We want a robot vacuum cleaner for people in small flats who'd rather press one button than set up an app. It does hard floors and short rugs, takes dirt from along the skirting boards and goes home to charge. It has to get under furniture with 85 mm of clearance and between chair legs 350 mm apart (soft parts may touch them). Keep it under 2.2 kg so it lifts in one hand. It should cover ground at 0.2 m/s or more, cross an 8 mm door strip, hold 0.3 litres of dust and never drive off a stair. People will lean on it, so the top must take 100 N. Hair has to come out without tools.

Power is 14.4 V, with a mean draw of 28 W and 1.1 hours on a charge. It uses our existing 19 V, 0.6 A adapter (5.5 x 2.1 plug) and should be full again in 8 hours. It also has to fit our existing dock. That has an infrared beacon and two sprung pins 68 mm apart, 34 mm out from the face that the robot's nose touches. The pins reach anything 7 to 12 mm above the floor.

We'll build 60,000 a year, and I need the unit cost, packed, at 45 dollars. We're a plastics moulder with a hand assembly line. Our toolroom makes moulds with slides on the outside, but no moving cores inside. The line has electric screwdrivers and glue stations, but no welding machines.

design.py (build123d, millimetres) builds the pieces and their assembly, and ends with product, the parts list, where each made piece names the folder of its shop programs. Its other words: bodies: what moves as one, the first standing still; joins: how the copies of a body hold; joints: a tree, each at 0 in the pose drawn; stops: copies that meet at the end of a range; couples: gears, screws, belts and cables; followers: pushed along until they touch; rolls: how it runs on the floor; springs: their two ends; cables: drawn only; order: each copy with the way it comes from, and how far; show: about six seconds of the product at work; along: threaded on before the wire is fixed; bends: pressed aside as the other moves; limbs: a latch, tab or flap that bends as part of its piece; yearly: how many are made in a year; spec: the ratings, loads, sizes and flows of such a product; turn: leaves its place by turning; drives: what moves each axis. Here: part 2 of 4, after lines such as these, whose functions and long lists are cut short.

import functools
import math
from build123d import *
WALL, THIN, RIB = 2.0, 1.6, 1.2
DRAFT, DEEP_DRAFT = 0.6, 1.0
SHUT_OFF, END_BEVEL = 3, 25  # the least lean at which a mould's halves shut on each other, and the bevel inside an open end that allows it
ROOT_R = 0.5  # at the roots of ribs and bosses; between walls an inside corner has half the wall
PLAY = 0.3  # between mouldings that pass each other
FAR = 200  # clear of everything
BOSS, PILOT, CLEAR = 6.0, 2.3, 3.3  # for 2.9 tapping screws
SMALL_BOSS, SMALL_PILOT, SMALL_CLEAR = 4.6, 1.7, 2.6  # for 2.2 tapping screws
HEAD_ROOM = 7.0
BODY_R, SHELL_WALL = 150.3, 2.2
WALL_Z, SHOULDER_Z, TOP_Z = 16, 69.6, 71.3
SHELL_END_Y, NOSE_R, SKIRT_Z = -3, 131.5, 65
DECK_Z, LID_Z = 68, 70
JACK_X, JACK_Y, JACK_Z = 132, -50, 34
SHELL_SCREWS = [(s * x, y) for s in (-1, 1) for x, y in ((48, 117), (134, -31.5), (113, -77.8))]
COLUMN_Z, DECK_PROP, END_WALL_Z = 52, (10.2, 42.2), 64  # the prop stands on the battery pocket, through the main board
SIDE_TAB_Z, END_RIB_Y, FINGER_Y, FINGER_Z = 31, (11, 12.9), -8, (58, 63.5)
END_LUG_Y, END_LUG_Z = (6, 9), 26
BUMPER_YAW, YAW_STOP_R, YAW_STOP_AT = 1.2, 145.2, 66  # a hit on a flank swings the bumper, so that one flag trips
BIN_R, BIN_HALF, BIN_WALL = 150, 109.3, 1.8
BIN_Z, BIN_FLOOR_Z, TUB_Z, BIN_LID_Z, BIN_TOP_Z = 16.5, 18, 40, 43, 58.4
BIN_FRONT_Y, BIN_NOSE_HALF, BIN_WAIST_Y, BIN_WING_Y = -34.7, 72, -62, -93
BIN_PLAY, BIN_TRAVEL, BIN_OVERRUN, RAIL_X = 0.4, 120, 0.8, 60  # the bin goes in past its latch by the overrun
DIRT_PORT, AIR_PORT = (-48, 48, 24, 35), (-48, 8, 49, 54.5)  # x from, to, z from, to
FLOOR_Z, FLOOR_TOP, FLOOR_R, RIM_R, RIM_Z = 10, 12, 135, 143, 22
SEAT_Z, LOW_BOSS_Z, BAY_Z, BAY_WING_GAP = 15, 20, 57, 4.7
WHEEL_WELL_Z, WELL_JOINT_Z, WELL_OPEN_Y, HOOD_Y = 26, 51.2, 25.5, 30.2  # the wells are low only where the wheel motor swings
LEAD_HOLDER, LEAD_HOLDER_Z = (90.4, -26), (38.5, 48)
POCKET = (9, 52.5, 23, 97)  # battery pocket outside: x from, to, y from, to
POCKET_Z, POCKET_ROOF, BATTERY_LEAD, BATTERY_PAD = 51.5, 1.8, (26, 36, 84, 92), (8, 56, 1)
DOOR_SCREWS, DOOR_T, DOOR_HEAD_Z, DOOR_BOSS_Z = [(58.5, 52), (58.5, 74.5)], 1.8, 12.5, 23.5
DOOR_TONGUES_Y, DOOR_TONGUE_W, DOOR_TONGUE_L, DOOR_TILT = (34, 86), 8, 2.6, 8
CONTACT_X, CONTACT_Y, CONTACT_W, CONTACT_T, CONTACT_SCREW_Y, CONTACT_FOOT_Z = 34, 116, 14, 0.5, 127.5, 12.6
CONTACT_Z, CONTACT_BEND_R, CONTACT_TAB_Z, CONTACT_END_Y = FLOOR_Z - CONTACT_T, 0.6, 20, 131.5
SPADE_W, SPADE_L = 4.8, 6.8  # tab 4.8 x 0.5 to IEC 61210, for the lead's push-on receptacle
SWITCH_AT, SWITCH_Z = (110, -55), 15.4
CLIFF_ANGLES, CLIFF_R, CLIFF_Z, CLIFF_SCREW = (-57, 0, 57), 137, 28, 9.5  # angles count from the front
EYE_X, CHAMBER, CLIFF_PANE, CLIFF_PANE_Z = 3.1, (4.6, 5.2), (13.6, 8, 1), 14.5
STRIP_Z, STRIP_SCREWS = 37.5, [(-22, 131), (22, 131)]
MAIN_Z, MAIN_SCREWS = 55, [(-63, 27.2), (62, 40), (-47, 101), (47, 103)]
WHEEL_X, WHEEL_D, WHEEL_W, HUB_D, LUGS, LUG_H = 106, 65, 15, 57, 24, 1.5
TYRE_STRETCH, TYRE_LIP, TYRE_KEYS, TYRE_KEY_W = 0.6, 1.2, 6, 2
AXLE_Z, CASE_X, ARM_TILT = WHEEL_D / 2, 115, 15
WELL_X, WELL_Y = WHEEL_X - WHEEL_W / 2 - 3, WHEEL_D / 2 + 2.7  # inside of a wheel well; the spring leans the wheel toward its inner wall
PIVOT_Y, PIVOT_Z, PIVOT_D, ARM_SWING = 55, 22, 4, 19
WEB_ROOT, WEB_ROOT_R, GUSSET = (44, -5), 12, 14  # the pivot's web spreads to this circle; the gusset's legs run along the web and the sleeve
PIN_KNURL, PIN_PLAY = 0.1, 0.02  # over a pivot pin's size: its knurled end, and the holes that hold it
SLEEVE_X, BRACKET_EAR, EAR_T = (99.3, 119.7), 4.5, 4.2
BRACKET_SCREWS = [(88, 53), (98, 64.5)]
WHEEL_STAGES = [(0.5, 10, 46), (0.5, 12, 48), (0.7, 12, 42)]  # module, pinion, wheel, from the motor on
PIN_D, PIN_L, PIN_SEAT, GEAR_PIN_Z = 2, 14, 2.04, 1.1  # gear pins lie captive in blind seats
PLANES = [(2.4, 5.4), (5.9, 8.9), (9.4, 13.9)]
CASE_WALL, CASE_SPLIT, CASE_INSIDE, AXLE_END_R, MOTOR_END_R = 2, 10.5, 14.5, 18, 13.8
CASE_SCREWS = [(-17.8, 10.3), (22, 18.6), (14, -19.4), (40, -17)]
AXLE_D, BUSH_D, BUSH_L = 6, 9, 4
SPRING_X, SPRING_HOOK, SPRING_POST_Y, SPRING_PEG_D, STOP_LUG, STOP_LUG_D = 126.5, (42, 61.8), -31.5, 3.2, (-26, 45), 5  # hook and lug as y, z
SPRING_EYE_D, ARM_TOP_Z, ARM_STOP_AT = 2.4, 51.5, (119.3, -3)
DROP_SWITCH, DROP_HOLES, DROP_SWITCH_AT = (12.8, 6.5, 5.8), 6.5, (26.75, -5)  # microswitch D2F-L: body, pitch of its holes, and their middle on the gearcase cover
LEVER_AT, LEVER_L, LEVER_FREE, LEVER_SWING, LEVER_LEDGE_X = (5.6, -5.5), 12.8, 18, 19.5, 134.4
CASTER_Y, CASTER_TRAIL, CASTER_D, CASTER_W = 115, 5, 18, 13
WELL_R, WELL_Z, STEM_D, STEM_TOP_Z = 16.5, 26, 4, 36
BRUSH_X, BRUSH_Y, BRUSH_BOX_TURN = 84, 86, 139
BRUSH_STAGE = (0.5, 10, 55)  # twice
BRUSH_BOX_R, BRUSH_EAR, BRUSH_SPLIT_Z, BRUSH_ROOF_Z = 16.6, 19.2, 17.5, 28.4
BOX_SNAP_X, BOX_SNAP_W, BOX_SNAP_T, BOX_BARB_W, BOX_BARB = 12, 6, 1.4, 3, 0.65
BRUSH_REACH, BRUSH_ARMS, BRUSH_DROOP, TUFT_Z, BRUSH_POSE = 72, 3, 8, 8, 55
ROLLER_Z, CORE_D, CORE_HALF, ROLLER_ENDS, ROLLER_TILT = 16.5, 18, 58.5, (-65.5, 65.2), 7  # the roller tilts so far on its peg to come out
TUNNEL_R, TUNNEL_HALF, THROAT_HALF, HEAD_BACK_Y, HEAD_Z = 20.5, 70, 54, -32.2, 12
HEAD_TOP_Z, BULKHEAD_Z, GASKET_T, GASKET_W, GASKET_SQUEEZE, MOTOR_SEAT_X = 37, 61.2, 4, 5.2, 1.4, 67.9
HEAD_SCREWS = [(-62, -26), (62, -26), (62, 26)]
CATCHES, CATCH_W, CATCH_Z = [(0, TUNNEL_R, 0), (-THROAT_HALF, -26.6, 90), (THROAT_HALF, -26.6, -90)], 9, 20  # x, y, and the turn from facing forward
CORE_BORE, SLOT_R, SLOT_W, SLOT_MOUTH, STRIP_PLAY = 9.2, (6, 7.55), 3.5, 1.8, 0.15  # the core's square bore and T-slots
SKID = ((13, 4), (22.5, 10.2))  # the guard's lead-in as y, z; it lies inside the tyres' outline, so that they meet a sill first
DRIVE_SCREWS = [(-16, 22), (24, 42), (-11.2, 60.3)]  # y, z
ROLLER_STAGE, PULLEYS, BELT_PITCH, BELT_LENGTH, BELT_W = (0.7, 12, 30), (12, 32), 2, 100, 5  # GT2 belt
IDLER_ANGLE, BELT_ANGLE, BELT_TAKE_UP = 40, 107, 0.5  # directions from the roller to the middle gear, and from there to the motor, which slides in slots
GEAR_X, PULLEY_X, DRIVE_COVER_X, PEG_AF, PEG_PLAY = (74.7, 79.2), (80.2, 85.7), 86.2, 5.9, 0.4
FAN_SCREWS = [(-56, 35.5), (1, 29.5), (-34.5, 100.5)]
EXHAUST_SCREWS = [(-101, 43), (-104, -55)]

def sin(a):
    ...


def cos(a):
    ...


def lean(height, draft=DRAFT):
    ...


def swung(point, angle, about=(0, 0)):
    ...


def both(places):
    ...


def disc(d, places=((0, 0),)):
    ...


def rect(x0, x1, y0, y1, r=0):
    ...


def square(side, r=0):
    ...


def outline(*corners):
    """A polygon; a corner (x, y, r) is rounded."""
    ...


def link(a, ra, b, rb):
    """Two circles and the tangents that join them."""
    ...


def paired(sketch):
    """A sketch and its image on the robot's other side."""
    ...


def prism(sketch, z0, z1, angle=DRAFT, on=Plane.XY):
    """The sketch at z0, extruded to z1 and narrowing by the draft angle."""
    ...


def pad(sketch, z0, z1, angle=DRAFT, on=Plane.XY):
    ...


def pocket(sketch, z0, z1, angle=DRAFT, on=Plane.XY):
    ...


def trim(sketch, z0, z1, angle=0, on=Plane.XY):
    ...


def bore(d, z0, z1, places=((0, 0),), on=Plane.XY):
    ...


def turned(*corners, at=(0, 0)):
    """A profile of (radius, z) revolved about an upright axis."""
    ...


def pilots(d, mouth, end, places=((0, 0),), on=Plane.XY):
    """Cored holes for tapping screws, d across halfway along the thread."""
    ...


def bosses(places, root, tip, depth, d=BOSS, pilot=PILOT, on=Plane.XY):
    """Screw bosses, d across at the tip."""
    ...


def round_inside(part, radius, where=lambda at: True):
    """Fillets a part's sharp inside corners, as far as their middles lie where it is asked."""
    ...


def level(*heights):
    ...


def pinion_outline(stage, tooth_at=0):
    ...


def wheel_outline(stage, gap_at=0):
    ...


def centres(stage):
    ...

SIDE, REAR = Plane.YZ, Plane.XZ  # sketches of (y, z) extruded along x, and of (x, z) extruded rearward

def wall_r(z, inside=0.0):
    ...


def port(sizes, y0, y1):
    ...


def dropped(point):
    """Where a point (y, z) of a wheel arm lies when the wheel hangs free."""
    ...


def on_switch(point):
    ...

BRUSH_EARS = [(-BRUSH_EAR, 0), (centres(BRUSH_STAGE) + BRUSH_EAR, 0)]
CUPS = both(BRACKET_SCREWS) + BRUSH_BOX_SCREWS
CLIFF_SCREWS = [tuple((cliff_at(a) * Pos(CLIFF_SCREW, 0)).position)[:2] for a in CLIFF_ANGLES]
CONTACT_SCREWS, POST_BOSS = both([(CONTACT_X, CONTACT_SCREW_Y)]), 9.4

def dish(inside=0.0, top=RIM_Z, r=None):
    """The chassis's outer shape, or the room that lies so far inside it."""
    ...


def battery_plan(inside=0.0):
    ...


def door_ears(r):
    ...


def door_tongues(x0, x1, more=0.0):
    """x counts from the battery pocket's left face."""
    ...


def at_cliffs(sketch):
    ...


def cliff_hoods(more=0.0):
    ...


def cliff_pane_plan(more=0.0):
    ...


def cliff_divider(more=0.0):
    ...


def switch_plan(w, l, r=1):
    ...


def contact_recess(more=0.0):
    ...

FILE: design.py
def chassis_rim():
    wing, edge = BIN_HALF + BIN_PLAY, wall_r(WALL_Z + WALL, SHELL_WALL + PLAY)
    with BuildPart() as ledge:
        add(turned((0, FLOOR_Z), (FLOOR_R, FLOOR_Z), (RIM_R, WALL_Z, WALL), (edge, WALL_Z), (edge, WALL_Z + WALL), (RIM_R - lean(WALL), WALL_Z + WALL, WALL / 2),
                   (RIM_R - lean(RIM_Z - WALL_Z), RIM_Z), (0, RIM_Z)))
        add(dish(), mode=Mode.SUBTRACT)
        pocket(rect(-FAR, FAR, SHELL_END_Y - 1, FAR), FLOOR_Z, RIM_Z, 0)
    with BuildPart() as p:
        add(dish())
        # A ledge inside the top shell's walls, the tabs that carry the bumper's ends, and the stops of its swing
        add(ledge.part)
        add(dish(WALL, RIM_Z + 1, WALL), mode=Mode.SUBTRACT)
        pad((disc(2 * RIM_R - 0.2) - disc(2 * RIM_R - 3.6)) & rect(-FAR, FAR, -6, END_RIB_Y[1] + 4), RIM_Z - 0.5, SIDE_TAB_Z)
        pad(paired(Rot(Z=-YAW_STOP_AT) * rect(-1, 1, RIM_R - 1, YAW_STOP_R)), WALL_Z, RIM_Z)
        pad(paired(rect(RIM_R - 1, YAW_STOP_R - 0.2, *END_LUG_Y)), WALL_Z, END_LUG_Z)  # lugs in the gaps at the bumper's ends, which keep a squeezed end off the sensors and wheels
        # The bin's bay is open to the rear
        pocket(rect(-wing, wing, -FAR, BIN_WING_Y + 4), WALL_Z, RIM_Z + 1, -DRAFT)
        pocket(rect(-wing, wing, -FAR, BIN_WING_Y) - disc(2 * RIM_R - 6), FLOOR_Z, WALL_Z, 0)
    return p.part


def chassis_walls():
    """The walls that stand on the floor, with roots of half a wall."""
    root, bay, wing = FLOOR_Z + 1, BIN_NOSE_HALF + BIN_PLAY, BIN_HALF + BIN_PLAY
    waist, flank = BIN_WAIST_Y + BAY_WING_GAP, BIN_WING_Y + BAY_WING_GAP
    with BuildPart() as p:
        pad(disc(2 * BODY_R), root, FLOOR_TOP, 0)
        # Bin bay: side walls and front stops
        pad(paired(outline((bay, BIN_FRONT_Y + 2), (bay, waist, 2 * WALL), (wing, flank, WALL), (wing, BIN_WING_Y - 2), (wing + 2.2, BIN_WING_Y - 2),
                           (wing + 2.2, flank + 1, 2 * WALL), (bay + 2.2, waist + 1, WALL), (bay + 2.2, BIN_FRONT_Y + 2))), root, BAY_Z)
        pad(paired(rect(THROAT_HALF + 2, bay + 1, BIN_FRONT_Y + BIN_OVERRUN - 0.25, BIN_FRONT_Y + BIN_OVERRUN + 1.6)), root, WHEEL_WELL_Z)
        # Wheel wells, battery pocket, caster well and switch recess
        well = rect(WELL_X - WALL, CASE_X - 2, -WELL_Y - WALL, WELL_Y + WALL) + rect(WELL_X, SPRING_X - 0.2, -WELL_Y - WALL, -WELL_Y) - rect(WELL_X, FAR, -WELL_Y, WELL_Y, RIB)
        pad(paired(well), root, WHEEL_WELL_Z)
        pad(paired(well & rect(0, FAR, -FAR, WELL_OPEN_Y)), root, WELL_JOINT_Z)
        pad(battery_plan(), root, POCKET_Z)
        pad(disc(2 * WELL_R + 3.6, [(0, CASTER_Y)]), root, WELL_Z + WALL)
        pad(disc(2 * STEM_D, [(0, CASTER_Y)]), WELL_Z, STEM_TOP_Z)
        pad(switch_plan(25.6, 19.6, 2.5), root, SWITCH_Z + 1.6)
        round_inside(p.part, WALL / 2, level(FLOOR_TOP, WELL_Z + WALL))
    return p.part


def chassis_ribs():
    """The ribs, posts and bosses that stand on the floor, with smaller roots."""
    root, bay, pane_seat = FLOOR_Z + 1, BIN_NOSE_HALF + BIN_PLAY, CLIFF_PANE_Z + CLIFF_PANE[2]
    with BuildPart() as p:
        pad(disc(2 * BODY_R), root, FLOOR_TOP, 0)
        # Rails and ribs of the bin's bay
        pad(paired(rect(RAIL_X - 1, RAIL_X + 1, -125, BIN_FRONT_Y + 1)), root, BIN_Z - 0.05)
        for y, half in ((-50, bay + 1), (-75, 93), (-100, 94)):
            pad(rect(-half, half, y - RIB / 2, y + RIB / 2), root, SEAT_Z)
        # Lower stops of the wheel arms, ledges that trip the drop switches, forks for the brackets' outer ears, and spring posts
        x, y = LEAD_HOLDER  # a fork that keeps the switch and jack leads behind the right well's wall
        pad(rect(x - 4.4, WELL_X - 1, y - 0.9, y + 0.9), root, LEAD_HOLDER_Z[1])
        pocket(rect(x - 1.9, x + 1.9, y - 2, y + 2), *LEAD_HOLDER_Z, -DRAFT)
        lug_y, lug_z = dropped(STOP_LUG)
        pad(paired(rect(CASE_X + 0.2, CASE_X + 2.6, -WELL_Y - 1, lug_y + 3)), root, lug_z - STOP_LUG_D / 2)
        tip_y, tip_z = dropped(on_switch(swung((LEVER_AT[0] - LEVER_L, LEVER_AT[1] - 0.15), LEVER_FREE - LEVER_SWING + 0.5, LEVER_AT)))
        pad(paired(rect(LEVER_LEDGE_X - 1, LEVER_LEDGE_X + 1, tip_y - 3, tip_y + 6)), root, tip_z)
        fork = lambda half, more=0: paired(rect(SLEEVE_X[1] + 1.4 - more, SLEEVE_X[1] + 3.6 + more, PIVOT_Y - half, PIVOT_Y + half))
        pad(fork(BRACKET_EAR + 2.4), root, LOW_BOSS_Z)
        pocket(fork(BRACKET_EAR + 0.15, 0.2), SEAT_Z, LOW_BOSS_Z, -DRAFT)
        web = lambda x1: paired(rect(SPRING_X - 2.4, x1, SPRING_POST_Y - SPRING_PEG_D / 2, SPRING_POST_Y + SPRING_PEG_D / 2))
        pad(web(SPRING_X + 4), COLUMN_Z, root, -DRAFT)
        pad(web(SPRING_X + 2.4), COLUMN_Z, SPRING_HOOK[1] - 0.9)
        pad(paired(rect(SPRING_X - 2.6, SPRING_X - 0.2, -WELL_Y - WALL, SPRING_POST_Y)), root, SPRING_HOOK[1] - 0.9)
        pad(disc(SPRING_PEG_D - 0.4, both([(SPRING_X, SPRING_POST_Y)])), SPRING_HOOK[1] - 0.9, DECK_Z - 0.3)
        # Seats of the battery door, and the jack's wall
        for ear in door_ears(6.7):
            pad(ear, root, FLOOR_TOP + 1.8)
        pad(disc(13.2, DOOR_SCREWS), root, DOOR_HEAD_Z + DOOR_T + WALL)
        pad(disc(BOSS, DOOR_SCREWS), DOOR_BOSS_Z, root, -DRAFT)
        pad(rect(JACK_X - 2.4, JACK_X + 0.2, JACK_Y - 9, JACK_Y + 9), root, JACK_Z + 9)
        for y in (JACK_Y - 3, JACK_Y + 6):
            pad(rect(JACK_X - 8.5, JACK_X - 1, y - 0.8, y + 0.8), root, JACK_Z - 7.5)
        pocket(link((JACK_Y, JACK_Z), 4.05, (JACK_Y, JACK_Z + 12), 4.25), JACK_X - 3, JACK_X + 1, 0, SIDE)
        # Columns, posts, cups and bosses
        pad(disc(HEAD_ROOM + 2.4, SHELL_SCREWS), COLUMN_Z + 1.2, root, -DRAFT)
        for places, top in ((MAIN_SCREWS, MAIN_Z), (STRIP_SCREWS, STRIP_Z)):
            pad(disc(7.6, places), top - POST_BOSS, root, -DRAFT)
            bosses(places, top - POST_BOSS, top, POST_BOSS - 0.4)
        pad(disc(HEAD_ROOM + 2.6, CUPS), SEAT_Z, root, -DRAFT)
        pad(disc(15.2, both([(BRUSH_X, BRUSH_Y)])), SEAT_Z, root, -DRAFT)
        bosses(HEAD_SCREWS + FAN_SCREWS + EXHAUST_SCREWS, root, LOW_BOSS_Z, 8.6)
        round_inside(p.part, ROOT_R, level(FLOOR_TOP))
        # Cliff hoods, and the seats of the dock contacts
        pad(cliff_hoods(1.5) + at_cliffs(rect(EYE_X, CLIFF_SCREW, -RIB / 2, RIB / 2)), CLIFF_Z, root, -DRAFT)
        pad(at_cliffs(cliff_pane_plan(1.8)) & disc(2 * RIM_R - 1), root, pane_seat + THIN)
        pad(contact_recess(1.8), root, SEAT_Z)
        pad(disc(BOSS, CONTACT_SCREWS), LOW_BOSS_Z + 0.5, root, -DRAFT)
        bosses(CLIFF_SCREWS, root, CLIFF_Z, 11, SMALL_BOSS, SMALL_PILOT)
    return p.part


def make_chassis():
    wheel_in, reach, pane_seat = WELL_X, WELL_Y, CLIFF_PANE_Z + CLIFF_PANE[2]
    with BuildPart() as p:
        add(chassis_walls())
        add(chassis_ribs())
        add(turned((FLOOR_R - WALL, FLOOR_Z), (RIM_R - 1, WALL_Z + 0.7), (FAR, WALL_Z + 0.7), (FAR, FLOOR_Z)), mode=Mode.SUBTRACT)  # they end within the rim
        add(chassis_rim())
        # Hollows and openings, from below
        pocket(battery_plan(WALL), FLOOR_Z, POCKET_Z - POCKET_ROOF)
        pocket(disc(2 * WELL_R, [(0, CASTER_Y)]), FLOOR_Z, WELL_Z)
        round_inside(p.part, WALL / 2, lambda at: level(POCKET_Z - POCKET_ROOF, WELL_Z)(at) and abs(at.X) < POCKET[1])
        for ear in door_ears(4.9):
            pocket(ear, FLOOR_Z, FLOOR_Z + DOOR_T, 0)
        pocket(disc(9.6, DOOR_SCREWS), FLOOR_Z, DOOR_HEAD_Z + DOOR_T)
        pilots(PILOT, DOOR_HEAD_Z + DOOR_T, DOOR_BOSS_Z, DOOR_SCREWS)
        pocket(door_tongues(-0.1, WALL + 1, PLAY), FLOOR_Z, FLOOR_TOP + DOOR_T + 0.8)
        pocket(door_tongues(-WALL, 0, PLAY), FLOOR_TOP, FLOOR_TOP + WALL / 2, -DRAFT)
        pocket(rect(*BATTERY_LEAD, 2), POCKET_Z - 3, POCKET_Z, 0)
        bore(STEM_D + 0.1, WELL_Z, STEM_TOP_Z, [(0, CASTER_Y)])
        # Each cliff sensor has two chambers; their dividing wall reaches through the pane, so that no light crosses over
        pocket(at_cliffs(paired(Pos(EYE_X, 0) * rect(-CHAMBER[0] / 2, CHAMBER[0] / 2, -CHAMBER[1] / 2, CHAMBER[1] / 2, 0.6))), CLIFF_Z, FLOOR_Z, -DRAFT)
        pocket(at_cliffs(cliff_pane_plan(0.2) - cliff_divider()), pane_seat, CLIFF_PANE_Z - PLAY, 0)
        pocket(at_cliffs(cliff_pane_plan(0.2)), CLIFF_PANE_Z - PLAY, FLOOR_Z, -DRAFT)
        pocket(switch_plan(22, 16), FLOOR_Z, SWITCH_Z)
        pocket(switch_plan(19.2, 12.9, 0), SWITCH_Z, SWITCH_Z + WALL, 0)  # 19 x 13 rocker opening
        pocket(disc(HEAD_ROOM - 0.6, SHELL_SCREWS), COLUMN_Z - WALL, FLOOR_Z, -DRAFT)
        pocket(disc(BOSS + 0.4, SHELL_SCREWS), COLUMN_Z, COLUMN_Z + 2, -15)
        pocket(disc(HEAD_ROOM - 0.6, CUPS), SEAT_Z - WALL, FLOOR_Z, -DRAFT)
        bore(CLEAR, FLOOR_Z, SEAT_Z, CUPS)
        bore(CLEAR, COLUMN_Z - WALL, COLUMN_Z, SHELL_SCREWS)
        for places, top in ((MAIN_SCREWS, MAIN_Z), (STRIP_SCREWS, STRIP_Z)):
            pocket(disc(4.4, places), top - POST_BOSS - THIN, FLOOR_Z, -DRAFT)
        pocket(disc(12, both([(BRUSH_X, BRUSH_Y)])), FLOOR_Z, SEAT_Z, -DRAFT)
        bore(15, FLOOR_Z, FLOOR_Z + 0.9, both([(BRUSH_X, BRUSH_Y)]))  # clears the felt washers
        half = CONTACT_W / 2 + PLAY
        pocket(paired(rect(CONTACT_X - half, CONTACT_X + half, CONTACT_Y - half, CONTACT_Y - half + 1.4)), FLOOR_Z, FLOOR_TOP, 0)
        pocket(contact_recess(), FLOOR_Z, CONTACT_FOOT_Z + CONTACT_T, 0)
        pilots(PILOT, CONTACT_FOOT_Z + CONTACT_T, LOW_BOSS_Z + 0.5, CONTACT_SCREWS)
        pocket(paired(rect(wheel_in + 0.2, CASE_X, -reach + 0.4, reach - 0.4, 1) + rect(CASE_X - 1, CASE_X + 17.3, -24.7, 30, 2) + rect(CASE_X, CASE_X + 20.5, -9, 9, 2)), FLOOR_Z, RIM_Z, 0)
        head = rect(-TUNNEL_HALF - PLAY, DRIVE_COVER_X + 2.4, -TUNNEL_R - PLAY, TUNNEL_R + PLAY, 1) + rect(-THROAT_HALF - PLAY, THROAT_HALF + PLAY, HEAD_BACK_Y - PLAY, 0)
        pocket(head + rect(-TUNNEL_HALF - PLAY, PLATE_X, 0, SKID[1][0] + PLAY) + [catch_plan(at, -3, 3, CATCH_W + 1) for at in CATCHES], FLOOR_Z, FLOOR_TOP + WALL / 2, 0)
    return p.part


def make_battery_door():
    with BuildPart() as p:
        pad(battery_plan(WALL + 0.25) + door_ears(4.65), FLOOR_Z, FLOOR_Z + DOOR_T, 0)
        pad(disc(9.1, DOOR_SCREWS), FLOOR_Z, DOOR_HEAD_Z + DOOR_T)  # cups that sink the screws' heads
        bore(HEAD_ROOM - 1, FLOOR_Z, DOOR_HEAD_Z, DOOR_SCREWS)
        bore(CLEAR, FLOOR_Z, SEAT_Z, DOOR_SCREWS)
        # Tongues on the edge opposite the screws, which lie on the chassis's floor
        pad(door_tongues(WALL + 0.25, 2 * WALL + 0.25), FLOOR_Z, FLOOR_TOP + DOOR_T, 0)
        pad(door_tongues(-DOOR_TONGUE_L, 2 * WALL), FLOOR_TOP + 0.05, FLOOR_TOP + DOOR_T, 0)
        middle = (POCKET[0] + POCKET[1]) / 2
        pad(rect(middle - RIB / 2, middle + RIB / 2, POCKET[2] + 6, POCKET[3] - 6), FLOOR_Z + DOOR_T, SEAT_Z)  # rib, between the cells
    return p.part


def make_cliff_pane():
    return slab(cliff_pane_plan() - cliff_divider(0.1), CLIFF_PANE[2])


def make_battery_pad():
    w, length, t = BATTERY_PAD
    with BuildPart() as p:
        pad(rect(-w / 2, w / 2, -length / 2, length / 2, 1), 0, t, 0)
    return p.part


def make_dock_contact():
    """Its face lies on the chassis's floor; the spade for its lead passes through, and the foot is screwed from below."""
    y0, y1, t, r = -CONTACT_W / 2, CONTACT_W / 2, CONTACT_T, CONTACT_BEND_R
    end, foot = CONTACT_END_Y - CONTACT_Y, CONTACT_FOOT_Z
    with BuildPart() as p:
        pad(outline((y0, CONTACT_TAB_Z), (y0, CONTACT_Z, r + t), (y1, CONTACT_Z, r + t), (y1, foot, r), (end, foot), (end, foot + t), (y1 - t, foot + t, r + t),
                    (y1 - t, CONTACT_Z + t, r), (y0 + t, CONTACT_Z + t, r), (y0 + t, CONTACT_TAB_Z)), y0, y1, 0, SIDE)
        bore(CLEAR, foot - 1, foot + 1, [(0, CONTACT_SCREW_Y - CONTACT_Y)])
        pocket(paired(rect(SPADE_W / 2, CONTACT_W, CONTACT_TAB_Z - SPADE_L, CONTACT_TAB_Z)), 0, CONTACT_W, 0, REAR)
    return p.part


# Caster

FORK_Z, STEM_Z, STEM_KNURL_D, CASTER_PIN_D, CLIP_D = 19.4, 19.4, 4.3, 2.5, 3.2


def make_caster_fork():
    axle, cheek = (-CASTER_TRAIL, CASTER_D / 2), CASTER_W / 2 + 0.5
    with BuildPart() as p:
        pad(paired(rect(cheek, cheek + 3, -12, 9)), FORK_Z, axle[1] - 4)
        trim(outline((-12, FORK_Z), (9, FORK_Z), (axle[0] + 2.5, axle[1] - 3.6, 3.4), (axle[0] - 3.5, axle[1] - 3.6, 2.5)), -FAR, FAR, 0, SIDE)
        pad(disc(2 * WELL_R - 1.6), FORK_Z, FORK_Z + WALL)
        pad(disc(9), FORK_Z, WELL_Z - 1)
        bore(STEM_KNURL_D - 0.08, FORK_Z, WELL_Z)
        bore(CASTER_PIN_D + PIN_PLAY, -FAR, FAR, [axle], SIDE)
    return p.part


def make_caster_roller():
    r, w, hub = CASTER_D / 2, CASTER_W / 2, CASTER_PIN_D / 2 + 0.08
    half = [(hub, w), (hub + 1.5, w), (hub + 1.6, 1), (r - 2.5, 1), (r - 2.4, w), (r - 1.2, w), (r - 0.05, 2.5, 8)]
    with BuildPart() as p:
        add(turned(*half, (r, 0), *[(c[0], -c[1], *c[2:]) for c in half[::-1]]))
    return p.part


def stem_profile():
    """Knurled foot, thrust collar and shank, as headed."""
    foot, shank, top = STEM_KNURL_D / 2, STEM_D / 2 - 0.03, STEM_TOP_Z + 2.6
    return [(0, STEM_Z), (foot - 0.3, STEM_Z), (foot, STEM_Z + 0.5), (foot, WELL_Z - 1), (3.3, WELL_Z - 1), (3.3, WELL_Z), (shank, WELL_Z), (shank, top - 0.5), (shank - 0.4, top), (0, top)]


CLIP_Z = STEM_TOP_Z + 0.2


def make_caster_stem():
    with BuildPart() as p:
        add(turned(*stem_profile()))
        pocket(disc(2 * STEM_D) - disc(CLIP_D), CLIP_Z, CLIP_Z + 0.65, 0)  # groove for DIN 6799 3.2
    return p.part


# Wheel modules

SECOND_X = centres(WHEEL_STAGES[2])
FIRST_X = SECOND_X + centres(WHEEL_STAGES[1])
MOTOR_X = FIRST_X + centres(WHEEL_STAGES[0])
GEAR_PINS, CASE_TOP = [(SECOND_X, 0), (FIRST_X, 0)], CASE_INSIDE + CASE_WALL
MOTOR_HOLES, MOTOR_BOSS_D = [(0, -8.5), (0, 8.5)], 6.4  # 370 motor face (M3) and 500 motor face (M2.5)
INNER_BUSH_Z, OUTER_BUSH_Z, HUB_SEAT_D, GEAR_SEAT_D, HUB_SEAT_L, GEAR_SEAT_L = -7, 14.2, 5, 6.4, 7.2, 6
DROP_PEG, DROP_SCREW = ((DROP_SWITCH_AT[0] + s * DROP_HOLES / 2, DROP_SWITCH_AT[1]) for s in (-1, 1))


def in_case(point):
    """A point (y, z) of the robot, in a gearcase's coordinates."""
    return swung((point[0], point[1] - AXLE_Z), -ARM_TILT)


def case_plan(inside=0.0):
    return link((0, 0), AXLE_END_R - inside, (MOTOR_X, 0), MOTOR_END_R - inside)


def case_flange():
    return case_plan() + [link(at, 2.5, (at[0] * 0.8 if at[0] < 0 else at[0], at[1] * 0.8), 2.5) for at in CASE_SCREWS]


def bush_seat(mouth, floor):
    """A press seat with a lead-in."""
    bore(BUSH_D - 0.06, mouth, floor)
    pocket(disc(BUSH_D + 0.5), mouth, mouth + 1.1, 14)


def case_lugs():
    """The pivot's web and the lower stop, each with its height."""
    return [(link(in_case((PIVOT_Y, PIVOT_Z)), 4, WEB_ROOT, WEB_ROOT_R), 3), (link(in_case(STOP_LUG), STOP_LUG_D / 2, in_case((-10, STOP_LUG[1])), STOP_LUG_D / 2), 3.6)]


def pivot_gusset():
    """It braces the sleeve against the nearest screw lug, since the spring pulls outboard of the web."""
    pivot = in_case((PIVOT_Y, PIVOT_Z))
    with BuildPart() as p:
        pad(link(pivot, WALL / 2, CASE_SCREWS[-1], WALL / 2), 0, -GUSSET)
        add(turned((0, 0), (GUSSET, 0), (3, -GUSSET), (0, -GUSSET), at=pivot), mode=Mode.INTERSECT)
    return p.part


def make_right_gearcase():
    pivot, sleeve = in_case((PIVOT_Y, PIVOT_Z)), [x - CASE_X for x in SLEEVE_X]
    with BuildPart() as p:
        pad(case_flange(), CASE_SPLIT, 0, DEEP_DRAFT)
        round_inside(p.part, CASE_WALL / 2)
        pad(outline(*map(in_case, ((-8, ARM_TOP_Z), (2, ARM_TOP_Z), (2, 45), (-11, 43)))), CASE_SPLIT, 0)  # upper stop
        for lug, height in case_lugs():
            pad(lug, height, 0)
        pad(disc(8, [pivot]), 3, sleeve[0])
        pad(disc(8, [pivot]), 3, sleeve[1])
        pad(case_plan(CASE_WALL / 2), CASE_SPLIT, CASE_SPLIT + 1.2, DEEP_DRAFT)  # lap
        pocket(case_plan(CASE_WALL), CASE_SPLIT + 1.2, CASE_WALL, DEEP_DRAFT)
        pad(disc(BUSH_D + 3.6), 0, INNER_BUSH_Z)
        pad(disc(SMALL_BOSS, GEAR_PINS[:1]), CASE_WALL, PLANES[1][0] - 0.2, DEEP_DRAFT)
        round_inside(p.part, CASE_WALL / 2, lambda at: level(0)(at) and at.length < BUSH_D or level(CASE_WALL)(at) and math.dist((at.X, at.Y), GEAR_PINS[0]) > SMALL_BOSS)
        round_inside(p.part, ROOT_R, level(CASE_WALL))
        bore(6, CASE_WALL, CASE_WALL + 1.5, [(MOTOR_X, y) for _, y in MOTOR_HOLES])  # room for the motor screws' heads
        pad(disc(SMALL_BOSS, GEAR_PINS[1:]), CASE_WALL, PLANES[0][0] - 0.2)
        add(pivot_gusset())
        bush_seat(INNER_BUSH_Z, INNER_BUSH_Z + BUSH_L)
        pocket(disc(AXLE_D + 0.9), CASE_WALL, INNER_BUSH_Z)
        bore(PIN_SEAT, GEAR_PIN_Z, CASE_SPLIT, GEAR_PINS)
        bore(PIVOT_D + 0.1, *sleeve, [pivot])
        pilots(SMALL_PILOT, CASE_SPLIT, 1.2, CASE_SCREWS)
        bore(MOTOR_BOSS_D + 0.1, 0, CASE_WALL, [(MOTOR_X, 0)])
        bore(CLEAR, 0, CASE_WALL, [(MOTOR_X, y) for _, y in MOTOR_HOLES])
    return p.part


def make_right_gearcase_cover():
    hook = in_case(SPRING_HOOK)
    with BuildPart() as p:
        pad(case_flange() + link(hook, 3, (MOTOR_X - 2, 8), 7), CASE_SPLIT, CASE_SPLIT + WALL)
        pad(case_plan(), CASE_SPLIT, CASE_TOP)
        pad(disc(BUSH_D + 3.6), CASE_INSIDE, OUTER_BUSH_Z + BUSH_L + 1.4)
        pocket(case_plan(CASE_WALL), CASE_SPLIT, CASE_INSIDE)
        pocket(case_plan(CASE_WALL / 2 - 0.08), CASE_SPLIT, CASE_SPLIT + 1.3)
        pad(disc(SMALL_BOSS, GEAR_PINS[1:]), CASE_INSIDE, PLANES[2][0])
        pad(disc(SMALL_BOSS, GEAR_PINS[:1]), CASE_INSIDE, PLANES[2][1] + 0.2)
        pad(disc(1.9, [DROP_PEG]), CASE_TOP, CASE_TOP + 2.8, 0)
        pad(disc(SMALL_BOSS - 0.4, [DROP_SCREW]), CASE_INSIDE, CASE_SPLIT)
        pilots(1.55, CASE_TOP, CASE_SPLIT + 1, [DROP_SCREW])
        bush_seat(OUTER_BUSH_Z, OUTER_BUSH_Z + BUSH_L)
        bore(PIN_SEAT, PLANES[2][0], GEAR_PIN_Z + PIN_L + 0.2, GEAR_PINS)
        bore(SMALL_CLEAR, CASE_SPLIT, CASE_TOP, CASE_SCREWS)
        bore(SPRING_EYE_D, CASE_SPLIT, CASE_TOP, [hook])
    return p.part


def make_right_wheel_bracket():
    half, inner, outer = BRACKET_EAR, SLEEVE_X[0] - PLAY, SLEEVE_X[1] + PLAY
    with BuildPart() as p:
        pad(rect(inner - EAR_T, inner, PIVOT_Y - half, PIVOT_Y + half) + rect(outer, outer + EAR_T, PIVOT_Y - half, PIVOT_Y + half), SEAT_Z, PIVOT_Z + half)
        trim(link((PIVOT_Y, PIVOT_Z), half - 0.1, (PIVOT_Y, 0), half + 0.3), 0, FAR, 0, SIDE)
        pad(rect(inner - EAR_T, outer + EAR_T, PIVOT_Y - half, PIVOT_Y + half) + [link(at, 3.4, (inner - 1, PIVOT_Y), 4) for at in BRACKET_SCREWS], SEAT_Z, SEAT_Z + WALL)
        pad(disc(BOSS, BRACKET_SCREWS), SEAT_Z + 8.5, SEAT_Z, -DRAFT)
        pilots(PILOT, SEAT_Z, SEAT_Z + 8.5, BRACKET_SCREWS)
        bore(PIVOT_D + PIN_PLAY, inner - EAR_T - 0.2, FAR, [(PIVOT_Y, PIVOT_Z)], SIDE)
    return p.part


def mirrored(part, about):
    with BuildPart() as p:
        add(part)
        mirror(about=about, mode=Mode.REPLACE)
    return p.part


def make_left_gearcase():
    return mirrored(make_right_gearcase(), Plane.XZ)


def make_left_gearcase_cover():
    return mirrored(make_right_gearcase_cover(), Plane.XZ)


def make_left_wheel_bracket():
    return mirrored(make_right_wheel_bracket(), Plane.YZ)


def gear_wheel(stage, face, hub_d, gap_at=0):
    """A toothed rim on a web, z = 0 to face; the hollow looks along +z."""
    pad(wheel_outline(stage, gap_at), 0, face, 0)
    pocket(disc(stage[0] * (stage[2] - 3.3) - 3.2) - disc(hub_d), face, face / 2 + 0.2, 0)


def compound_gear(driven, driving, face, length, gap_at, tooth_at):
    """A wheel, z = 0 to face, with a pinion on to length."""
    with BuildPart() as p:
        gear_wheel(driven, face, driving[0] * (driving[1] + 3), gap_at)
        pad(pinion_outline(driving, tooth_at), face, length, 0)
        bore(PIN_D + 0.1, 0, length)
    return p.part


def make_motor_pinion():
    """The wheel and side brush motors share it."""
    with BuildPart() as p:
        pad(pinion_outline(WHEEL_STAGES[0]), 0, 3.8, 0)
        bore(1.94, 0, 3.8)
        chamfer(p.edges().filter_by(GeomType.CIRCLE).filter_by(lambda e: e.radius < 1 and e.is_closed), 0.2)
    return p.part


def make_first_gear():
    return compound_gear(*WHEEL_STAGES[:2], PLANES[0][1] - PLANES[0][0], PLANES[2][0] - 0.2 - PLANES[0][0], 0, 180)


def make_second_gear():
    return compound_gear(*WHEEL_STAGES[1:], PLANES[1][1] - PLANES[1][0], PLANES[2][1] - PLANES[1][0], 0, 180)


def make_axle_gear():
    """z = 0 is the face toward the cover, and the hub points at the wheel."""
    length = PLANES[2][1] - CASE_WALL - 0.2
    with BuildPart() as p:
        gear_wheel(WHEEL_STAGES[2], PLANES[2][1] - PLANES[2][0], 10.2)
        pad(disc(10.6), 1, length, DEEP_DRAFT)
        bore(GEAR_SEAT_D - 0.09, 0, length)
        pocket(disc(GEAR_SEAT_D + 0.4), length, GEAR_SEAT_L, DEEP_DRAFT)
    return p.part


def axle_profile():
    """Knurled hub seat, journal, knurled gear seat and journal, as headed."""
    tip, end, seat, journal, gear = -15.8, OUTER_BUSH_Z + BUSH_L - 0.4, HUB_SEAT_D / 2, AXLE_D / 2 - 0.03, GEAR_SEAT_D / 2
    return [(0, tip), (seat - 0.3, tip), (seat, tip + 0.6), (seat, INNER_BUSH_Z - 1), (journal, INNER_BUSH_Z - 0.2), (journal, 2.6), (gear, 3.2), (gear, 12.8),
            (journal, 13.4), (journal, end - 0.4), (journal - 0.4, end), (0, end)]


def make_axle():
    with BuildPart() as p:
        add(turned(*axle_profile()))
    return p.part

HUB_HALF, HUB_SEAT_Z = WHEEL_W / 2 - TYRE_LIP, CASE_X - WHEEL_X + INNER_BUSH_Z - 1
HUB_END_Z = -HUB_HALF - 2  # the boss stands proud of the flat side, over the axle's tip


def tyre_keys(width, depth):
    return Sketch() + [Rot(Z=360 * k / TYRE_KEYS) * rect(HUB_D / 2 - depth, HUB_D / 2 + 1, -width / 2, width / 2) for k in range(TYRE_KEYS)]


def make_wheel_hub():
    w = HUB_HALF
    with BuildPart() as p:
        pad(disc(HUB_D) - tyre_keys(TYRE_KEY_W + 0.2, TYRE_LIP), -w, w)
        pocket(disc(HUB_D - 4) - tyre_keys(TYRE_KEY_W + 3.4, TYRE_LIP + WALL), w, -w + WALL)
        pad(disc(9.4), -w + 1, HUB_SEAT_Z)
        pad(disc(9.4), -w, HUB_END_Z)
        pad(Sketch() + [Rot(Z=a) * rect(-HUB_D / 2 + 2.2, HUB_D / 2 - 2.2, -0.7, 0.7) for a in (0, 60, 120)], -w + 1, 0)
        bore(HUB_SEAT_D - 0.09, HUB_END_Z + 1.5, HUB_SEAT_Z)
        pocket(disc(HUB_SEAT_D + 0.6), HUB_SEAT_Z, HUB_END_Z + 1.5 + HUB_SEAT_L, 10)
    return p.part


def make_tyre():
    """Two rows of lugs, half a pitch apart. Keys inside carry the torque, and a lip on each side holds it on the hub."""
    half, pitch = WHEEL_W / 2, 360 / LUGS
    with BuildPart() as p:
        for way in (1, -1):
            lugs = [Rot(Z=pitch * (k + (way < 0) / 2)) * outline((HUB_D / 2, -3.2), (WHEEL_D / 2 + 1, -2.2), (WHEEL_D / 2 + 1, 2.2), (HUB_D / 2, 3.2)) for k in range(LUGS)]
            pad((disc(WHEEL_D - 2 * LUG_H) + lugs) & disc(WHEEL_D), 0, way * half)
        bore(HUB_D - 2 * TYRE_LIP - 0.2, -half, half)
        pocket(disc(HUB_D - TYRE_STRETCH) - tyre_keys(TYRE_KEY_W, TYRE_LIP), -HUB_HALF, HUB_HALF, 0)
    return p.part


# Side brushes

BRUSH_PIN, BRUSH_PIN_Z = [(centres(BRUSH_STAGE), 0)], 13.2
BRUSH_GEAR_Z, BRUSH_MIDDLE_Z, BRUSH_BEARING_Z, BRUSH_HUB_Z, BRUSH_LEDGE_Z, BRUSH_SHAFT_D, BRUSH_KEY = 17, 24, 10.9, 9.5, 5.3, 8, 5
PRONG_T, PRONG_BARB, PRONG_BARB_W = 1, 0.3, 3  # the side brushes snap onto their shafts


def brush_box_plan(inside=0.0):
    return link((0, 0), BRUSH_BOX_R - inside, *BRUSH_PIN, BRUSH_BOX_R - inside)


def box_snaps(width, y0, y1):
    """A rectangle at each snap arm; y counts outward from the gearbox's side."""
    return Sketch() + [rect(BOX_SNAP_X - width / 2, BOX_SNAP_X + width / 2, s * (BRUSH_BOX_R + y0), s * (BRUSH_BOX_R + y1)) for s in (-1, 1)]


def box_windows():
    """They lean on the three sides where the mould's halves shut."""
    ledge = BRUSH_ROOF_Z + 0.1
    return Part() + prism(box_snaps(BOX_BARB_W, -BOX_BARB, 1), ledge, SEAT_Z, -SHUT_OFF) & Part() + prism(box_snaps(BOX_SNAP_W, -3, 0.35), ledge, SEAT_Z, -DRAFT)


def make_brush_box_base():
    with BuildPart() as p:
        pad(brush_box_plan() + disc(BOSS + 2.4, BRUSH_EARS), BRUSH_SPLIT_Z, SEAT_Z, 0)
        pocket(brush_box_plan(THIN), BRUSH_SPLIT_Z, SEAT_Z + THIN, 0)
        bore(BOSS + 0.3, BRUSH_SPLIT_Z - 0.9, BRUSH_SPLIT_Z, BRUSH_EARS)
        pad(disc(BRUSH_SHAFT_D + 3.8), SEAT_Z, BRUSH_BEARING_Z)
        pad(disc(BRUSH_SHAFT_D + 3.8) + disc(SMALL_BOSS, BRUSH_PIN), SEAT_Z, BRUSH_GEAR_Z - 0.1, 0)
        pad(disc(BRUSH_SHAFT_D + 1.4), BRUSH_BEARING_Z, BRUSH_HUB_Z + FELT_T - FELT_SQUEEZE, 0)  # narrow lip, on which the felt washer runs
        bore(BRUSH_SHAFT_D, BRUSH_HUB_Z, BRUSH_GEAR_Z)
        pad(disc(SMALL_BOSS, BRUSH_PIN), SEAT_Z, BRUSH_PIN_Z - 0.9)
        bore(PIN_SEAT, BRUSH_PIN_Z, BRUSH_GEAR_Z, BRUSH_PIN)
        bore(CLEAR, SEAT_Z, BRUSH_SPLIT_Z, BRUSH_EARS)
        # Two arms snap over the roof and keep the greased gearbox shut; a window under each barb lets the mould form it
        ledge = BRUSH_ROOF_Z + 0.1
        pad(box_snaps(BOX_SNAP_W, -1, 0.2 + BOX_SNAP_T), BRUSH_SPLIT_Z, BRUSH_SPLIT_Z - THIN)
        pad(box_snaps(BOX_SNAP_W, -THIN - 0.7, -1), SEAT_Z + THIN, BRUSH_SPLIT_Z, 0)
        pad(box_snaps(BOX_SNAP_W, 0.2, 0.2 + BOX_SNAP_T), BRUSH_SPLIT_Z, ledge + 2.2)
        barb = [(BRUSH_BOX_R + y, ledge + z) for y, z in ((0.6, 0), (-BOX_BARB, 0), (-BOX_BARB, 0.5), (0.4, 2.2), (0.6, 2.2))]
        pad(paired(outline(*barb)), BOX_SNAP_X - BOX_BARB_W / 2, BOX_SNAP_X + BOX_BARB_W / 2, 0, SIDE)
        add(box_windows(), mode=Mode.SUBTRACT)
    return p.part


def make_brush_box():
    ceiling = BRUSH_ROOF_Z - 1.8
    with BuildPart() as p:
        pad(brush_box_plan() + disc(BOSS + 0.1, BRUSH_EARS), BRUSH_SPLIT_Z, BRUSH_ROOF_Z)
        pad(disc(BOSS + 0.1, BRUSH_EARS), BRUSH_SPLIT_Z, BRUSH_SPLIT_Z - 0.8, 0)  # spigots
        pocket(brush_box_plan(THIN), BRUSH_SPLIT_Z, ceiling)
        round_inside(p.part, THIN / 2, level(ceiling))
        pad(disc(SMALL_BOSS, BRUSH_PIN), ceiling, BRUSH_MIDDLE_Z + 0.2)
        bore(PIN_SEAT, BRUSH_MIDDLE_Z, BRUSH_PIN_Z + PIN_L + 0.2, BRUSH_PIN)
        pilots(PILOT, BRUSH_SPLIT_Z - 0.8, BRUSH_ROOF_Z - 1.2, BRUSH_EARS)
        bore(MOTOR_BOSS_D + 0.1, ceiling, BRUSH_ROOF_Z)
        bore(2.8, ceiling, BRUSH_ROOF_Z, MOTOR_HOLES)
    return p.part


def make_brush_middle_gear():
    return compound_gear(BRUSH_STAGE, BRUSH_STAGE, 3, BRUSH_MIDDLE_Z - BRUSH_GEAR_Z, 180, 180)


def make_brush_gear():
    """z = 0 is the wheel's underside; the shaft ends in a split square for the brush, which seats on the shoulder. The barbs have a ramp each way, so that a firm pull frees the brush."""
    shoulder, ledge, half = BRUSH_HUB_Z - BRUSH_GEAR_Z, BRUSH_LEDGE_Z - BRUSH_GEAR_Z, BRUSH_KEY / 2
    end, gap, root = ledge - 1.6, half - PRONG_T, shoulder - 0.2
    barb = [(half - 0.2, ledge + 0.1), (half - 0.1, ledge + 0.1), (half + PRONG_BARB, ledge - 0.55), (half + PRONG_BARB, ledge - 0.85), (half - 0.1, end), (half - 0.2, end)]
    with BuildPart() as p:
        gear_wheel(BRUSH_STAGE, 3.4, BRUSH_SHAFT_D)
        pad(disc(BRUSH_SHAFT_D - 0.16), 0, shoulder, 0)
        pad(square(BRUSH_KEY), shoulder, end, 0)
        pad(paired(outline(*barb)), -PRONG_BARB_W / 2, PRONG_BARB_W / 2, 0, SIDE)
        pocket(outline((-gap, end - 1), (gap, end - 1), (gap, root, ROOT_R), (-gap, root, ROOT_R)), -half - 1, half + 1, 0, SIDE)
        pocket(disc(4.6), 3.4, shoulder + 2)
    return p.part


TUFT_ROOT, ARM_END, BRUSH_CORE_R, BRUSH_HUB_R, TUFT_TIP, FELT_T, FELT_SQUEEZE = 11, 26, 5.6, 9.6, (5.5, 0.6), 1.2, 0.1
HUB_FLANGE_Z, HUB_CHIN_Z = (6.6, 7.8), 4.8
TUFT_LIFT = (BRUSH_REACH * sin(BRUSH_DROOP) - TUFT_Z + TUFT_TIP[1]) / cos(BRUSH_DROOP)


def tuft_at(k):
    """z runs outward along a tuft, and x across its fan."""
    return Rot(Z=BRUSH_POSE + 360 * k / BRUSH_ARMS) * Plane((0, 0, TUFT_Z), x_dir=(0, 1, 0), z_dir=(cos(BRUSH_DROOP), 0, -sin(BRUSH_DROOP))).location


def make_bristle_tuft():
    """Drawn as it lies on the floor, which bends its tip up by TUFT_LIFT."""
    with BuildPart() as p:
        pad(disc(2.2), TUFT_ROOT, ARM_END + 1, 0)
        with BuildSketch(Plane.XY.offset(ARM_END + 1)):
            Circle(1.1)
        with BuildSketch(Plane.XY.offset(BRUSH_REACH)):
            with Locations((0, TUFT_LIFT)):
                Ellipse(*TUFT_TIP)
        loft()
    return p.part


def make_side_brush_hub():
    """Its underside is a cone that rides over a rug's edge; the notched flange anchors the soft arms."""
    low, half, reach = BRUSH_LEDGE_Z - 1.9, PRONG_BARB_W / 2 + 0.2, BRUSH_KEY / 2 + PRONG_BARB + 0.15
    with BuildPart() as p:
        add(turned((0, low), (4.2, low), (BRUSH_CORE_R, HUB_CHIN_Z), (BRUSH_CORE_R, BRUSH_HUB_Z), (0, BRUSH_HUB_Z)))
        notches = [swung((BRUSH_CORE_R + 2, 0), BRUSH_POSE + 360 * k / BRUSH_ARMS) for k in range(BRUSH_ARMS)]
        pad(disc(2 * BRUSH_CORE_R + 4) - disc(3.4, notches), *HUB_FLANGE_Z, 0)
        pocket(square(BRUSH_KEY + 0.1), low, BRUSH_HUB_Z, 0)
        pocket(rect(-half, half, -reach, reach) + rect(-reach, reach, -half, half), low, BRUSH_LEDGE_Z, 0)  # ledges for the shaft's barbs, at every quarter turn
    return p.part


def make_side_brush_arms():
    """A soft ring round the hub, with a sleeve for each tuft."""
    widest = TUFT_Z - lean(BRUSH_HUB_R, BRUSH_DROOP)
    with BuildPart() as p:
        add(turned((BRUSH_CORE_R, HUB_CHIN_Z), (BRUSH_CORE_R + 0.6, HUB_CHIN_Z), (BRUSH_HUB_R - 0.3, widest - 0.7), (BRUSH_HUB_R, widest), (BRUSH_HUB_R - 0.2, BRUSH_HUB_Z - 0.2, 0.6), (BRUSH_CORE_R, BRUSH_HUB_Z - 0.2)))
        for k in range(BRUSH_ARMS):
            add(tuft_at(k) * turned((0, 7.2), (2.1, 7.2), (1.9, ARM_END), (0, ARM_END)))
            add(tuft_at(k) * make_bristle_tuft(), mode=Mode.SUBTRACT)
        add(make_side_brush_hub(), mode=Mode.SUBTRACT)
    return p.part


def make_felt_washer():
    with BuildPart() as p:
        pad(disc(BRUSH_SHAFT_D + 6.4) - disc(BRUSH_SHAFT_D), 0, FELT_T, 0)
    return p.part


# Roller head

PITCH_R = [n * BELT_PITCH / 2 / math.pi for n in PULLEYS]
PULLEY_R = [r - 0.254 for r in PITCH_R]  # GT2 pitch line
BELT_RUN = BELT_LENGTH - math.pi * sum(PITCH_R)
BELT_CENTRES = (BELT_RUN + math.sqrt(BELT_RUN ** 2 - 8 * (PITCH_R[1] - PITCH_R[0]) ** 2)) / 4
ROLLER_AT = (0, ROLLER_Z)
IDLER_AT = swung((centres(ROLLER_STAGE), ROLLER_Z), IDLER_ANGLE, ROLLER_AT)
ROLLER_MOTOR_AT = swung((IDLER_AT[0] + BELT_CENTRES, IDLER_AT[1]), BELT_ANGLE, IDLER_AT)
ROLLER_MOTOR_HOLES = [(ROLLER_MOTOR_AT[0] + y, ROLLER_MOTOR_AT[1]) for y in (-8, 8)]  # 385 motor face
PLATE_X, DRIVE_EAR_X, BEARING_X, CAP_SLOT, CAP_SLOT_Z = 67.6, 75, 69.2, 10, 22
IDLER_PIN_D, IDLER_PIN_L, IDLER_PIN_X = 3, 18, 70.6
PEG_X, SOCKET_X, CAP_FLANGE_Z = (59.3, 67), (59, 64.2), 2.55  # the peg, and the land of its socket
PLUG_FLANGE, PLUG_L, GUARD_MOUTH, GUARD_BAR = 1.5, 10, (63.5, 16.5), 2  # the mouth as half width and half length


def drive_plan(inside=0.0):
    r = 13.6 - inside
    return link(ROLLER_AT, r, IDLER_AT, r) + link(IDLER_AT, r, ROLLER_MOTOR_AT, r) + link(ROLLER_MOTOR_AT, r, ROLLER_AT, r)


def drive_ears(r):
    roots = (ROLLER_AT, (IDLER_AT[0], DRIVE_SCREWS[1][1] - 4), ROLLER_MOTOR_AT)
    return [link(at, r, ((3 * at[0] + root[0]) / 4, (3 * at[1] + root[1]) / 4), r) for at, root in zip(DRIVE_SCREWS, roots)]


def behind_plate():
    """All that lies to the right of the end plate's drafted inner face."""
    return prism(outline((PLATE_X - lean(HEAD_Z), 0), (FAR, 0), (FAR, TOP_Z), (PLATE_X + lean(TOP_Z - HEAD_Z), TOP_Z)), -FAR, FAR, 0, REAR)


def head_plan(inside=0.0, right=TUNNEL_HALF):
    return rect(-TUNNEL_HALF + inside, right, -TUNNEL_R + inside, TUNNEL_R - inside) + rect(-THROAT_HALF + inside, THROAT_HALF - inside, HEAD_BACK_Y + inside, 0)


def head_hood(inside, z0, right, rounded=0.0):
    """The tunnel over the roller and the throat behind it, from z0 up."""
    r, top = TUNNEL_R - inside, HEAD_TOP_Z - inside
    with BuildPart() as p:
        pad(outline((-r, z0), (r, z0), (r - lean(top - z0), top, 17 - inside), (-r + lean(top - z0), top, 17 - inside)), -FAR, FAR, 0, SIDE)
        trim(rect(-TUNNEL_HALF + inside, right, -FAR / 2, FAR / 2), z0, top, DRAFT)
        if rounded:
            fillet(p.edges().filter_by(lambda e: abs(e.center().X) > THROAT_HALF and e.center().Z > z0 + 1), rounded)
    with BuildPart() as throat:
        pad(rect(-THROAT_HALF + inside, THROAT_HALF - inside, HEAD_BACK_Y + inside, 0), z0, top)
        if rounded:
            fillet(throat.edges().filter_by(lambda e: abs(e.center().X) > 1 and e.center().Y < -1 and e.center().Z > z0 + 1), rounded)
    return p.part + throat.part


def head_ears():
    return [link(at, 3.6, (at[0], math.copysign(TUNNEL_R - 1, at[1])), 3.6) for at in HEAD_SCREWS]


def catch_plan(at, y0, y1, w=CATCH_W):
    """y counts outward from the housing's wall."""
    return Pos(*at[:2]) * Rot(Z=at[2]) * rect(-w / 2, w / 2, y0, y1)


def catch_ridge(at, w, *corners):
    """Corners count outward from the housing's wall, and up from the catch's ledge."""
    return [Pos(*at[:2], CATCH_Z) * Rot(Z=at[2]) * solid for solid in prism(outline(*corners), -w / 2, w / 2, 0, SIDE)]


def belt_slots(d, places):
    ends = lambda at: [swung((at[0] + s * BELT_TAKE_UP, at[1]), BELT_ANGLE, at) for s in (-1, 1)]
    return Sketch() + [link(a, d / 2, b, d / 2) for a, b in map(ends, places)]


def make_roller_housing():
    with BuildPart() as plate:
        pad(drive_plan() + drive_ears(2.8), PLATE_X - 1, TUNNEL_HALF, 0, SIDE)
        add(behind_plate(), mode=Mode.INTERSECT)
    with BuildPart() as p:
        add(head_hood(0, LOW_BOSS_Z, TUNNEL_HALF))
        pad(head_plan(), LOW_BOSS_Z, HEAD_Z)
        for ear in head_ears():
            pad(ear, LOW_BOSS_Z, LOW_BOSS_Z + WALL, 0)
        # Bulkhead: its flat rear face takes the gaskets of the bin's two ports
        wall = outline((HEAD_BACK_Y, HEAD_Z), (HEAD_BACK_Y + WALL + 0.3, HEAD_Z), (HEAD_BACK_Y + WALL + 0.3 - lean(BULKHEAD_Z - HEAD_Z), BULKHEAD_Z), (HEAD_BACK_Y, BULKHEAD_Z))
        x0, x1, shoulder = THROAT_HALF - lean(BULKHEAD_Z - LOW_BOSS_Z), AIR_PORT[1] + GASKET_W, DIRT_PORT[3] + GASKET_W
        face = outline((-THROAT_HALF + lean(LOW_BOSS_Z - HEAD_Z), HEAD_Z), (THROAT_HALF - lean(LOW_BOSS_Z - HEAD_Z), HEAD_Z), (THROAT_HALF, LOW_BOSS_Z),
                       (THROAT_HALF - lean(shoulder - LOW_BOSS_Z), shoulder), (x1 + 6, shoulder), (x1, BULKHEAD_Z), (-x0, BULKHEAD_Z), (-THROAT_HALF, LOW_BOSS_Z))
        add(Part() + prism(wall, -FAR, FAR, 0, SIDE) & Part() + prism(face, 0, FAR, 0, REAR))
        round_inside(p.part, WALL / 2, level(HEAD_TOP_Z))
        add(plate.part)
        pad(disc(22, [ROLLER_MOTOR_AT]), MOTOR_SEAT_X, TUNNEL_HALF, 0, SIDE)
        pad(disc(19.4, [ROLLER_AT]), TUNNEL_HALF - 1, BEARING_X + 5, DRAFT, SIDE)
        pad(disc(BOSS, [IDLER_AT]), GEAR_X[0] - 0.9, TUNNEL_HALF - 1, -DRAFT, SIDE)
        pad(disc(4.2, [IDLER_AT]), GEAR_X[0] - 0.9, GEAR_X[0] - 0.3, 0, SIDE)  # thrust ring, inside the gear's gate
        bore(IDLER_PIN_D + 0.04, IDLER_PIN_X, GEAR_X[0], [IDLER_AT], SIDE)
        bosses(DRIVE_SCREWS, TUNNEL_HALF, DRIVE_EAR_X, 5.4, SMALL_BOSS, SMALL_PILOT, SIDE)
        add(head_hood(WALL, HEAD_Z, PLATE_X, WALL / 2), mode=Mode.SUBTRACT)
        for at in CATCHES:
            add(catch_ridge(at, CATCH_W, (-0.8, 1.7), (0.9, 0), (0.9, -1.2), (-0.8, -4.5)))
        add(port(DIRT_PORT, HEAD_BACK_Y - 1, HEAD_BACK_Y + 3) + port(AIR_PORT, HEAD_BACK_Y - 1, HEAD_BACK_Y + 3), mode=Mode.SUBTRACT)
        pocket(rect(-TUNNEL_HALF - 1, -TUNNEL_HALF + 3, -CAP_SLOT / 2, CAP_SLOT / 2), CAP_SLOT_Z, 0, -DRAFT)
        bore(15.95, BEARING_X, FAR, [ROLLER_AT], SIDE)  # bearing 688
        bore(13, PLATE_X - 1, FAR, [ROLLER_AT], SIDE)
        pocket(belt_slots(10.1, [ROLLER_MOTOR_AT]) + belt_slots(2.8, ROLLER_MOTOR_HOLES), PLATE_X, FAR, 0, SIDE)
        bore(CLEAR, LOW_BOSS_Z, LOW_BOSS_Z + WALL, HEAD_SCREWS)
    return p.part


def make_drive_cover():
    with BuildPart() as p:
        pad(drive_plan(), DRIVE_EAR_X, DRIVE_COVER_X + 1.8, DRAFT, SIDE)
        pad(drive_plan(), DRIVE_EAR_X, TUNNEL_HALF, DRAFT, SIDE)
        for ear in drive_ears(2.8):
            pad(ear, DRIVE_EAR_X, DRIVE_EAR_X + WALL, 0, SIDE)
        pocket(drive_plan(THIN), TUNNEL_HALF, DRIVE_COVER_X, DRAFT, SIDE)
        bore(11, DRIVE_COVER_X, DRIVE_COVER_X + 0.5, [ROLLER_MOTOR_AT], SIDE)  # clears the motor pulley's gate
        pad(disc(5.6, [ROLLER_AT]), GEAR_X[1] + 0.3, DRIVE_COVER_X, -DRAFT, SIDE)
        bore(IDLER_PIN_D + 0.1, GEAR_X[1], DRIVE_COVER_X, [ROLLER_AT], SIDE)
        pad(disc(BOSS, [IDLER_AT]), DRIVE_COVER_X, IDLER_PIN_X + IDLER_PIN_L + 1.4, DRAFT, SIDE)
        bore(IDLER_PIN_D + 0.04, DRIVE_COVER_X, IDLER_PIN_X + IDLER_PIN_L + 0.2, [IDLER_AT], SIDE)
        bore(SMALL_CLEAR, DRIVE_EAR_X, DRIVE_EAR_X + WALL, DRIVE_SCREWS, SIDE)
    return p.part


def pulley_outline(k):
    """GT2 grooves: 0.76 deep, with a root radius of 0.58, flared flanks and rounded tips."""
    rim, depth, root = PULLEY_R[k], 0.76, 0.58
    groove = link((rim - depth + root, 0), root, (rim + 0.6, 0), 0.76)
    with BuildSketch() as s:
        add(disc(2 * rim) - [Rot(Z=360 * n / PULLEYS[k]) * groove for n in range(PULLEYS[k])])
        fillet(s.vertices().filter_by(lambda v: math.hypot(v.X, v.Y) > rim - 0.01 and abs(v.Y) > 0.01), 0.15)
    return s.sketch


def make_roller_pulley():
    """z = 0 is the flange's face toward the pinion."""
    pinion, top = GEAR_X[0] - PULLEY_X[0] + 0.9, PULLEY_X[1] - PULLEY_X[0] + 0.9
    with BuildPart() as p:
        pad(disc(2 * PULLEY_R[1] + 2), 0, 0.9, 0)
        pad(pulley_outline(1), 0.9, top, 0)
        pocket(disc(2 * PULLEY_R[1] - 4.6) - disc(7), top, 1.8)
        pad(pinion_outline(ROLLER_STAGE, 180), 0, pinion, 0)
        bore(IDLER_PIN_D + 0.1, pinion, top)
    return p.part


def make_motor_pulley():
    """z = 0 is the flange's outer face."""
    with BuildPart() as p:
        pad(disc(2 * PULLEY_R[0] + 2.4), 0, 0.9, 0)
        pad(pulley_outline(0), 0.9, 7, 0)
        bore(2.3 - 0.08, 0, 7)
    return p.part


def make_roller_gear():
    """z = 0 is the wheel's face toward the bearing; the square peg drives the roller."""
    face, neck, tip = GEAR_X[1] - GEAR_X[0] - 0.2, PEG_X[1] - GEAR_X[0], PEG_X[0] - GEAR_X[0]
    with BuildPart() as peg:
        pad(square(PEG_AF, 0.6), neck, tip)
        chamfer(peg.edges().group_by(Axis.Z)[0], 0.45)
    with BuildPart() as p:
        gear_wheel(ROLLER_STAGE, face, 8)
        pad(disc(IDLER_PIN_D), face, face + 4.5, 0)
        pad(disc(10), 0, -0.5, 0)
        pad(disc(8.04), 0, neck + 2, 0)
        pad(disc(8.04), neck + 2, neck, 2)
        add(peg.part)
        pocket(disc(3), tip, 1.5)
    return p.part


def core_section():
    slot = rect(-SLOT_W / 2, SLOT_W / 2, *SLOT_R, 0.3) + rect(-SLOT_MOUTH / 2, SLOT_MOUTH / 2, SLOT_R[0] + 0.5, CORE_D)
    return disc(CORE_D) - square(CORE_BORE, 0.8) - [Rot(Z=90 * k) * slot for k in range(4)]


def make_roller_core():
    """An extruded tube; the blades and bristle strips slide into its T-slots, and the plugs shut them in."""
    with BuildPart() as p:
        pad(core_section(), -CORE_HALF, CORE_HALF, 0, SIDE)
    return p.part


def plug_root(hollow_to):
    """The flange on the core's end, z = 0 up, and the square spigot that is cemented into it."""
    pad(disc(CORE_D), 0, PLUG_FLANGE, 3)
    pad(square(CORE_BORE - 0.1, 0.9), 0, -PLUG_L)
    pocket(square(CORE_BORE - 3.2, 0.6), -PLUG_L, hollow_to)


def make_roller_drive_plug():
    """The socket's play and its flared mouth let the roller tilt off the peg."""
    floor, land, end = (x - CORE_HALF for x in (*SOCKET_X, ROLLER_ENDS[1]))
    with BuildPart() as p:
        plug_root(floor - THIN)
        pad(disc(11.8), PLUG_FLANGE, end)
        pocket(square(PEG_AF + PEG_PLAY, 0.6), floor, end, -DRAFT)
        pocket(square(PEG_AF + PEG_PLAY, 0.6), land, end, -25)
        round_inside(p.part, PLUG_FLANGE / 2, level(PLUG_FLANGE))
        round_inside(p.part, ROOT_R, level(floor, floor - THIN))
    return p.part


def make_roller_bearing_plug():
    end = -ROLLER_ENDS[0] - CORE_HALF
    with BuildPart() as p:
        plug_root(PLUG_FLANGE)
        pad(disc(CORE_D - 1.2), PLUG_FLANGE, end, DEEP_DRAFT)
        bore(12.95, end - 4, end)  # bearing 695
        pocket(disc(13.45), end, end - 1.2, 12)
        pocket(disc(11.8), end, PLUG_FLANGE, 3)
    return p.part
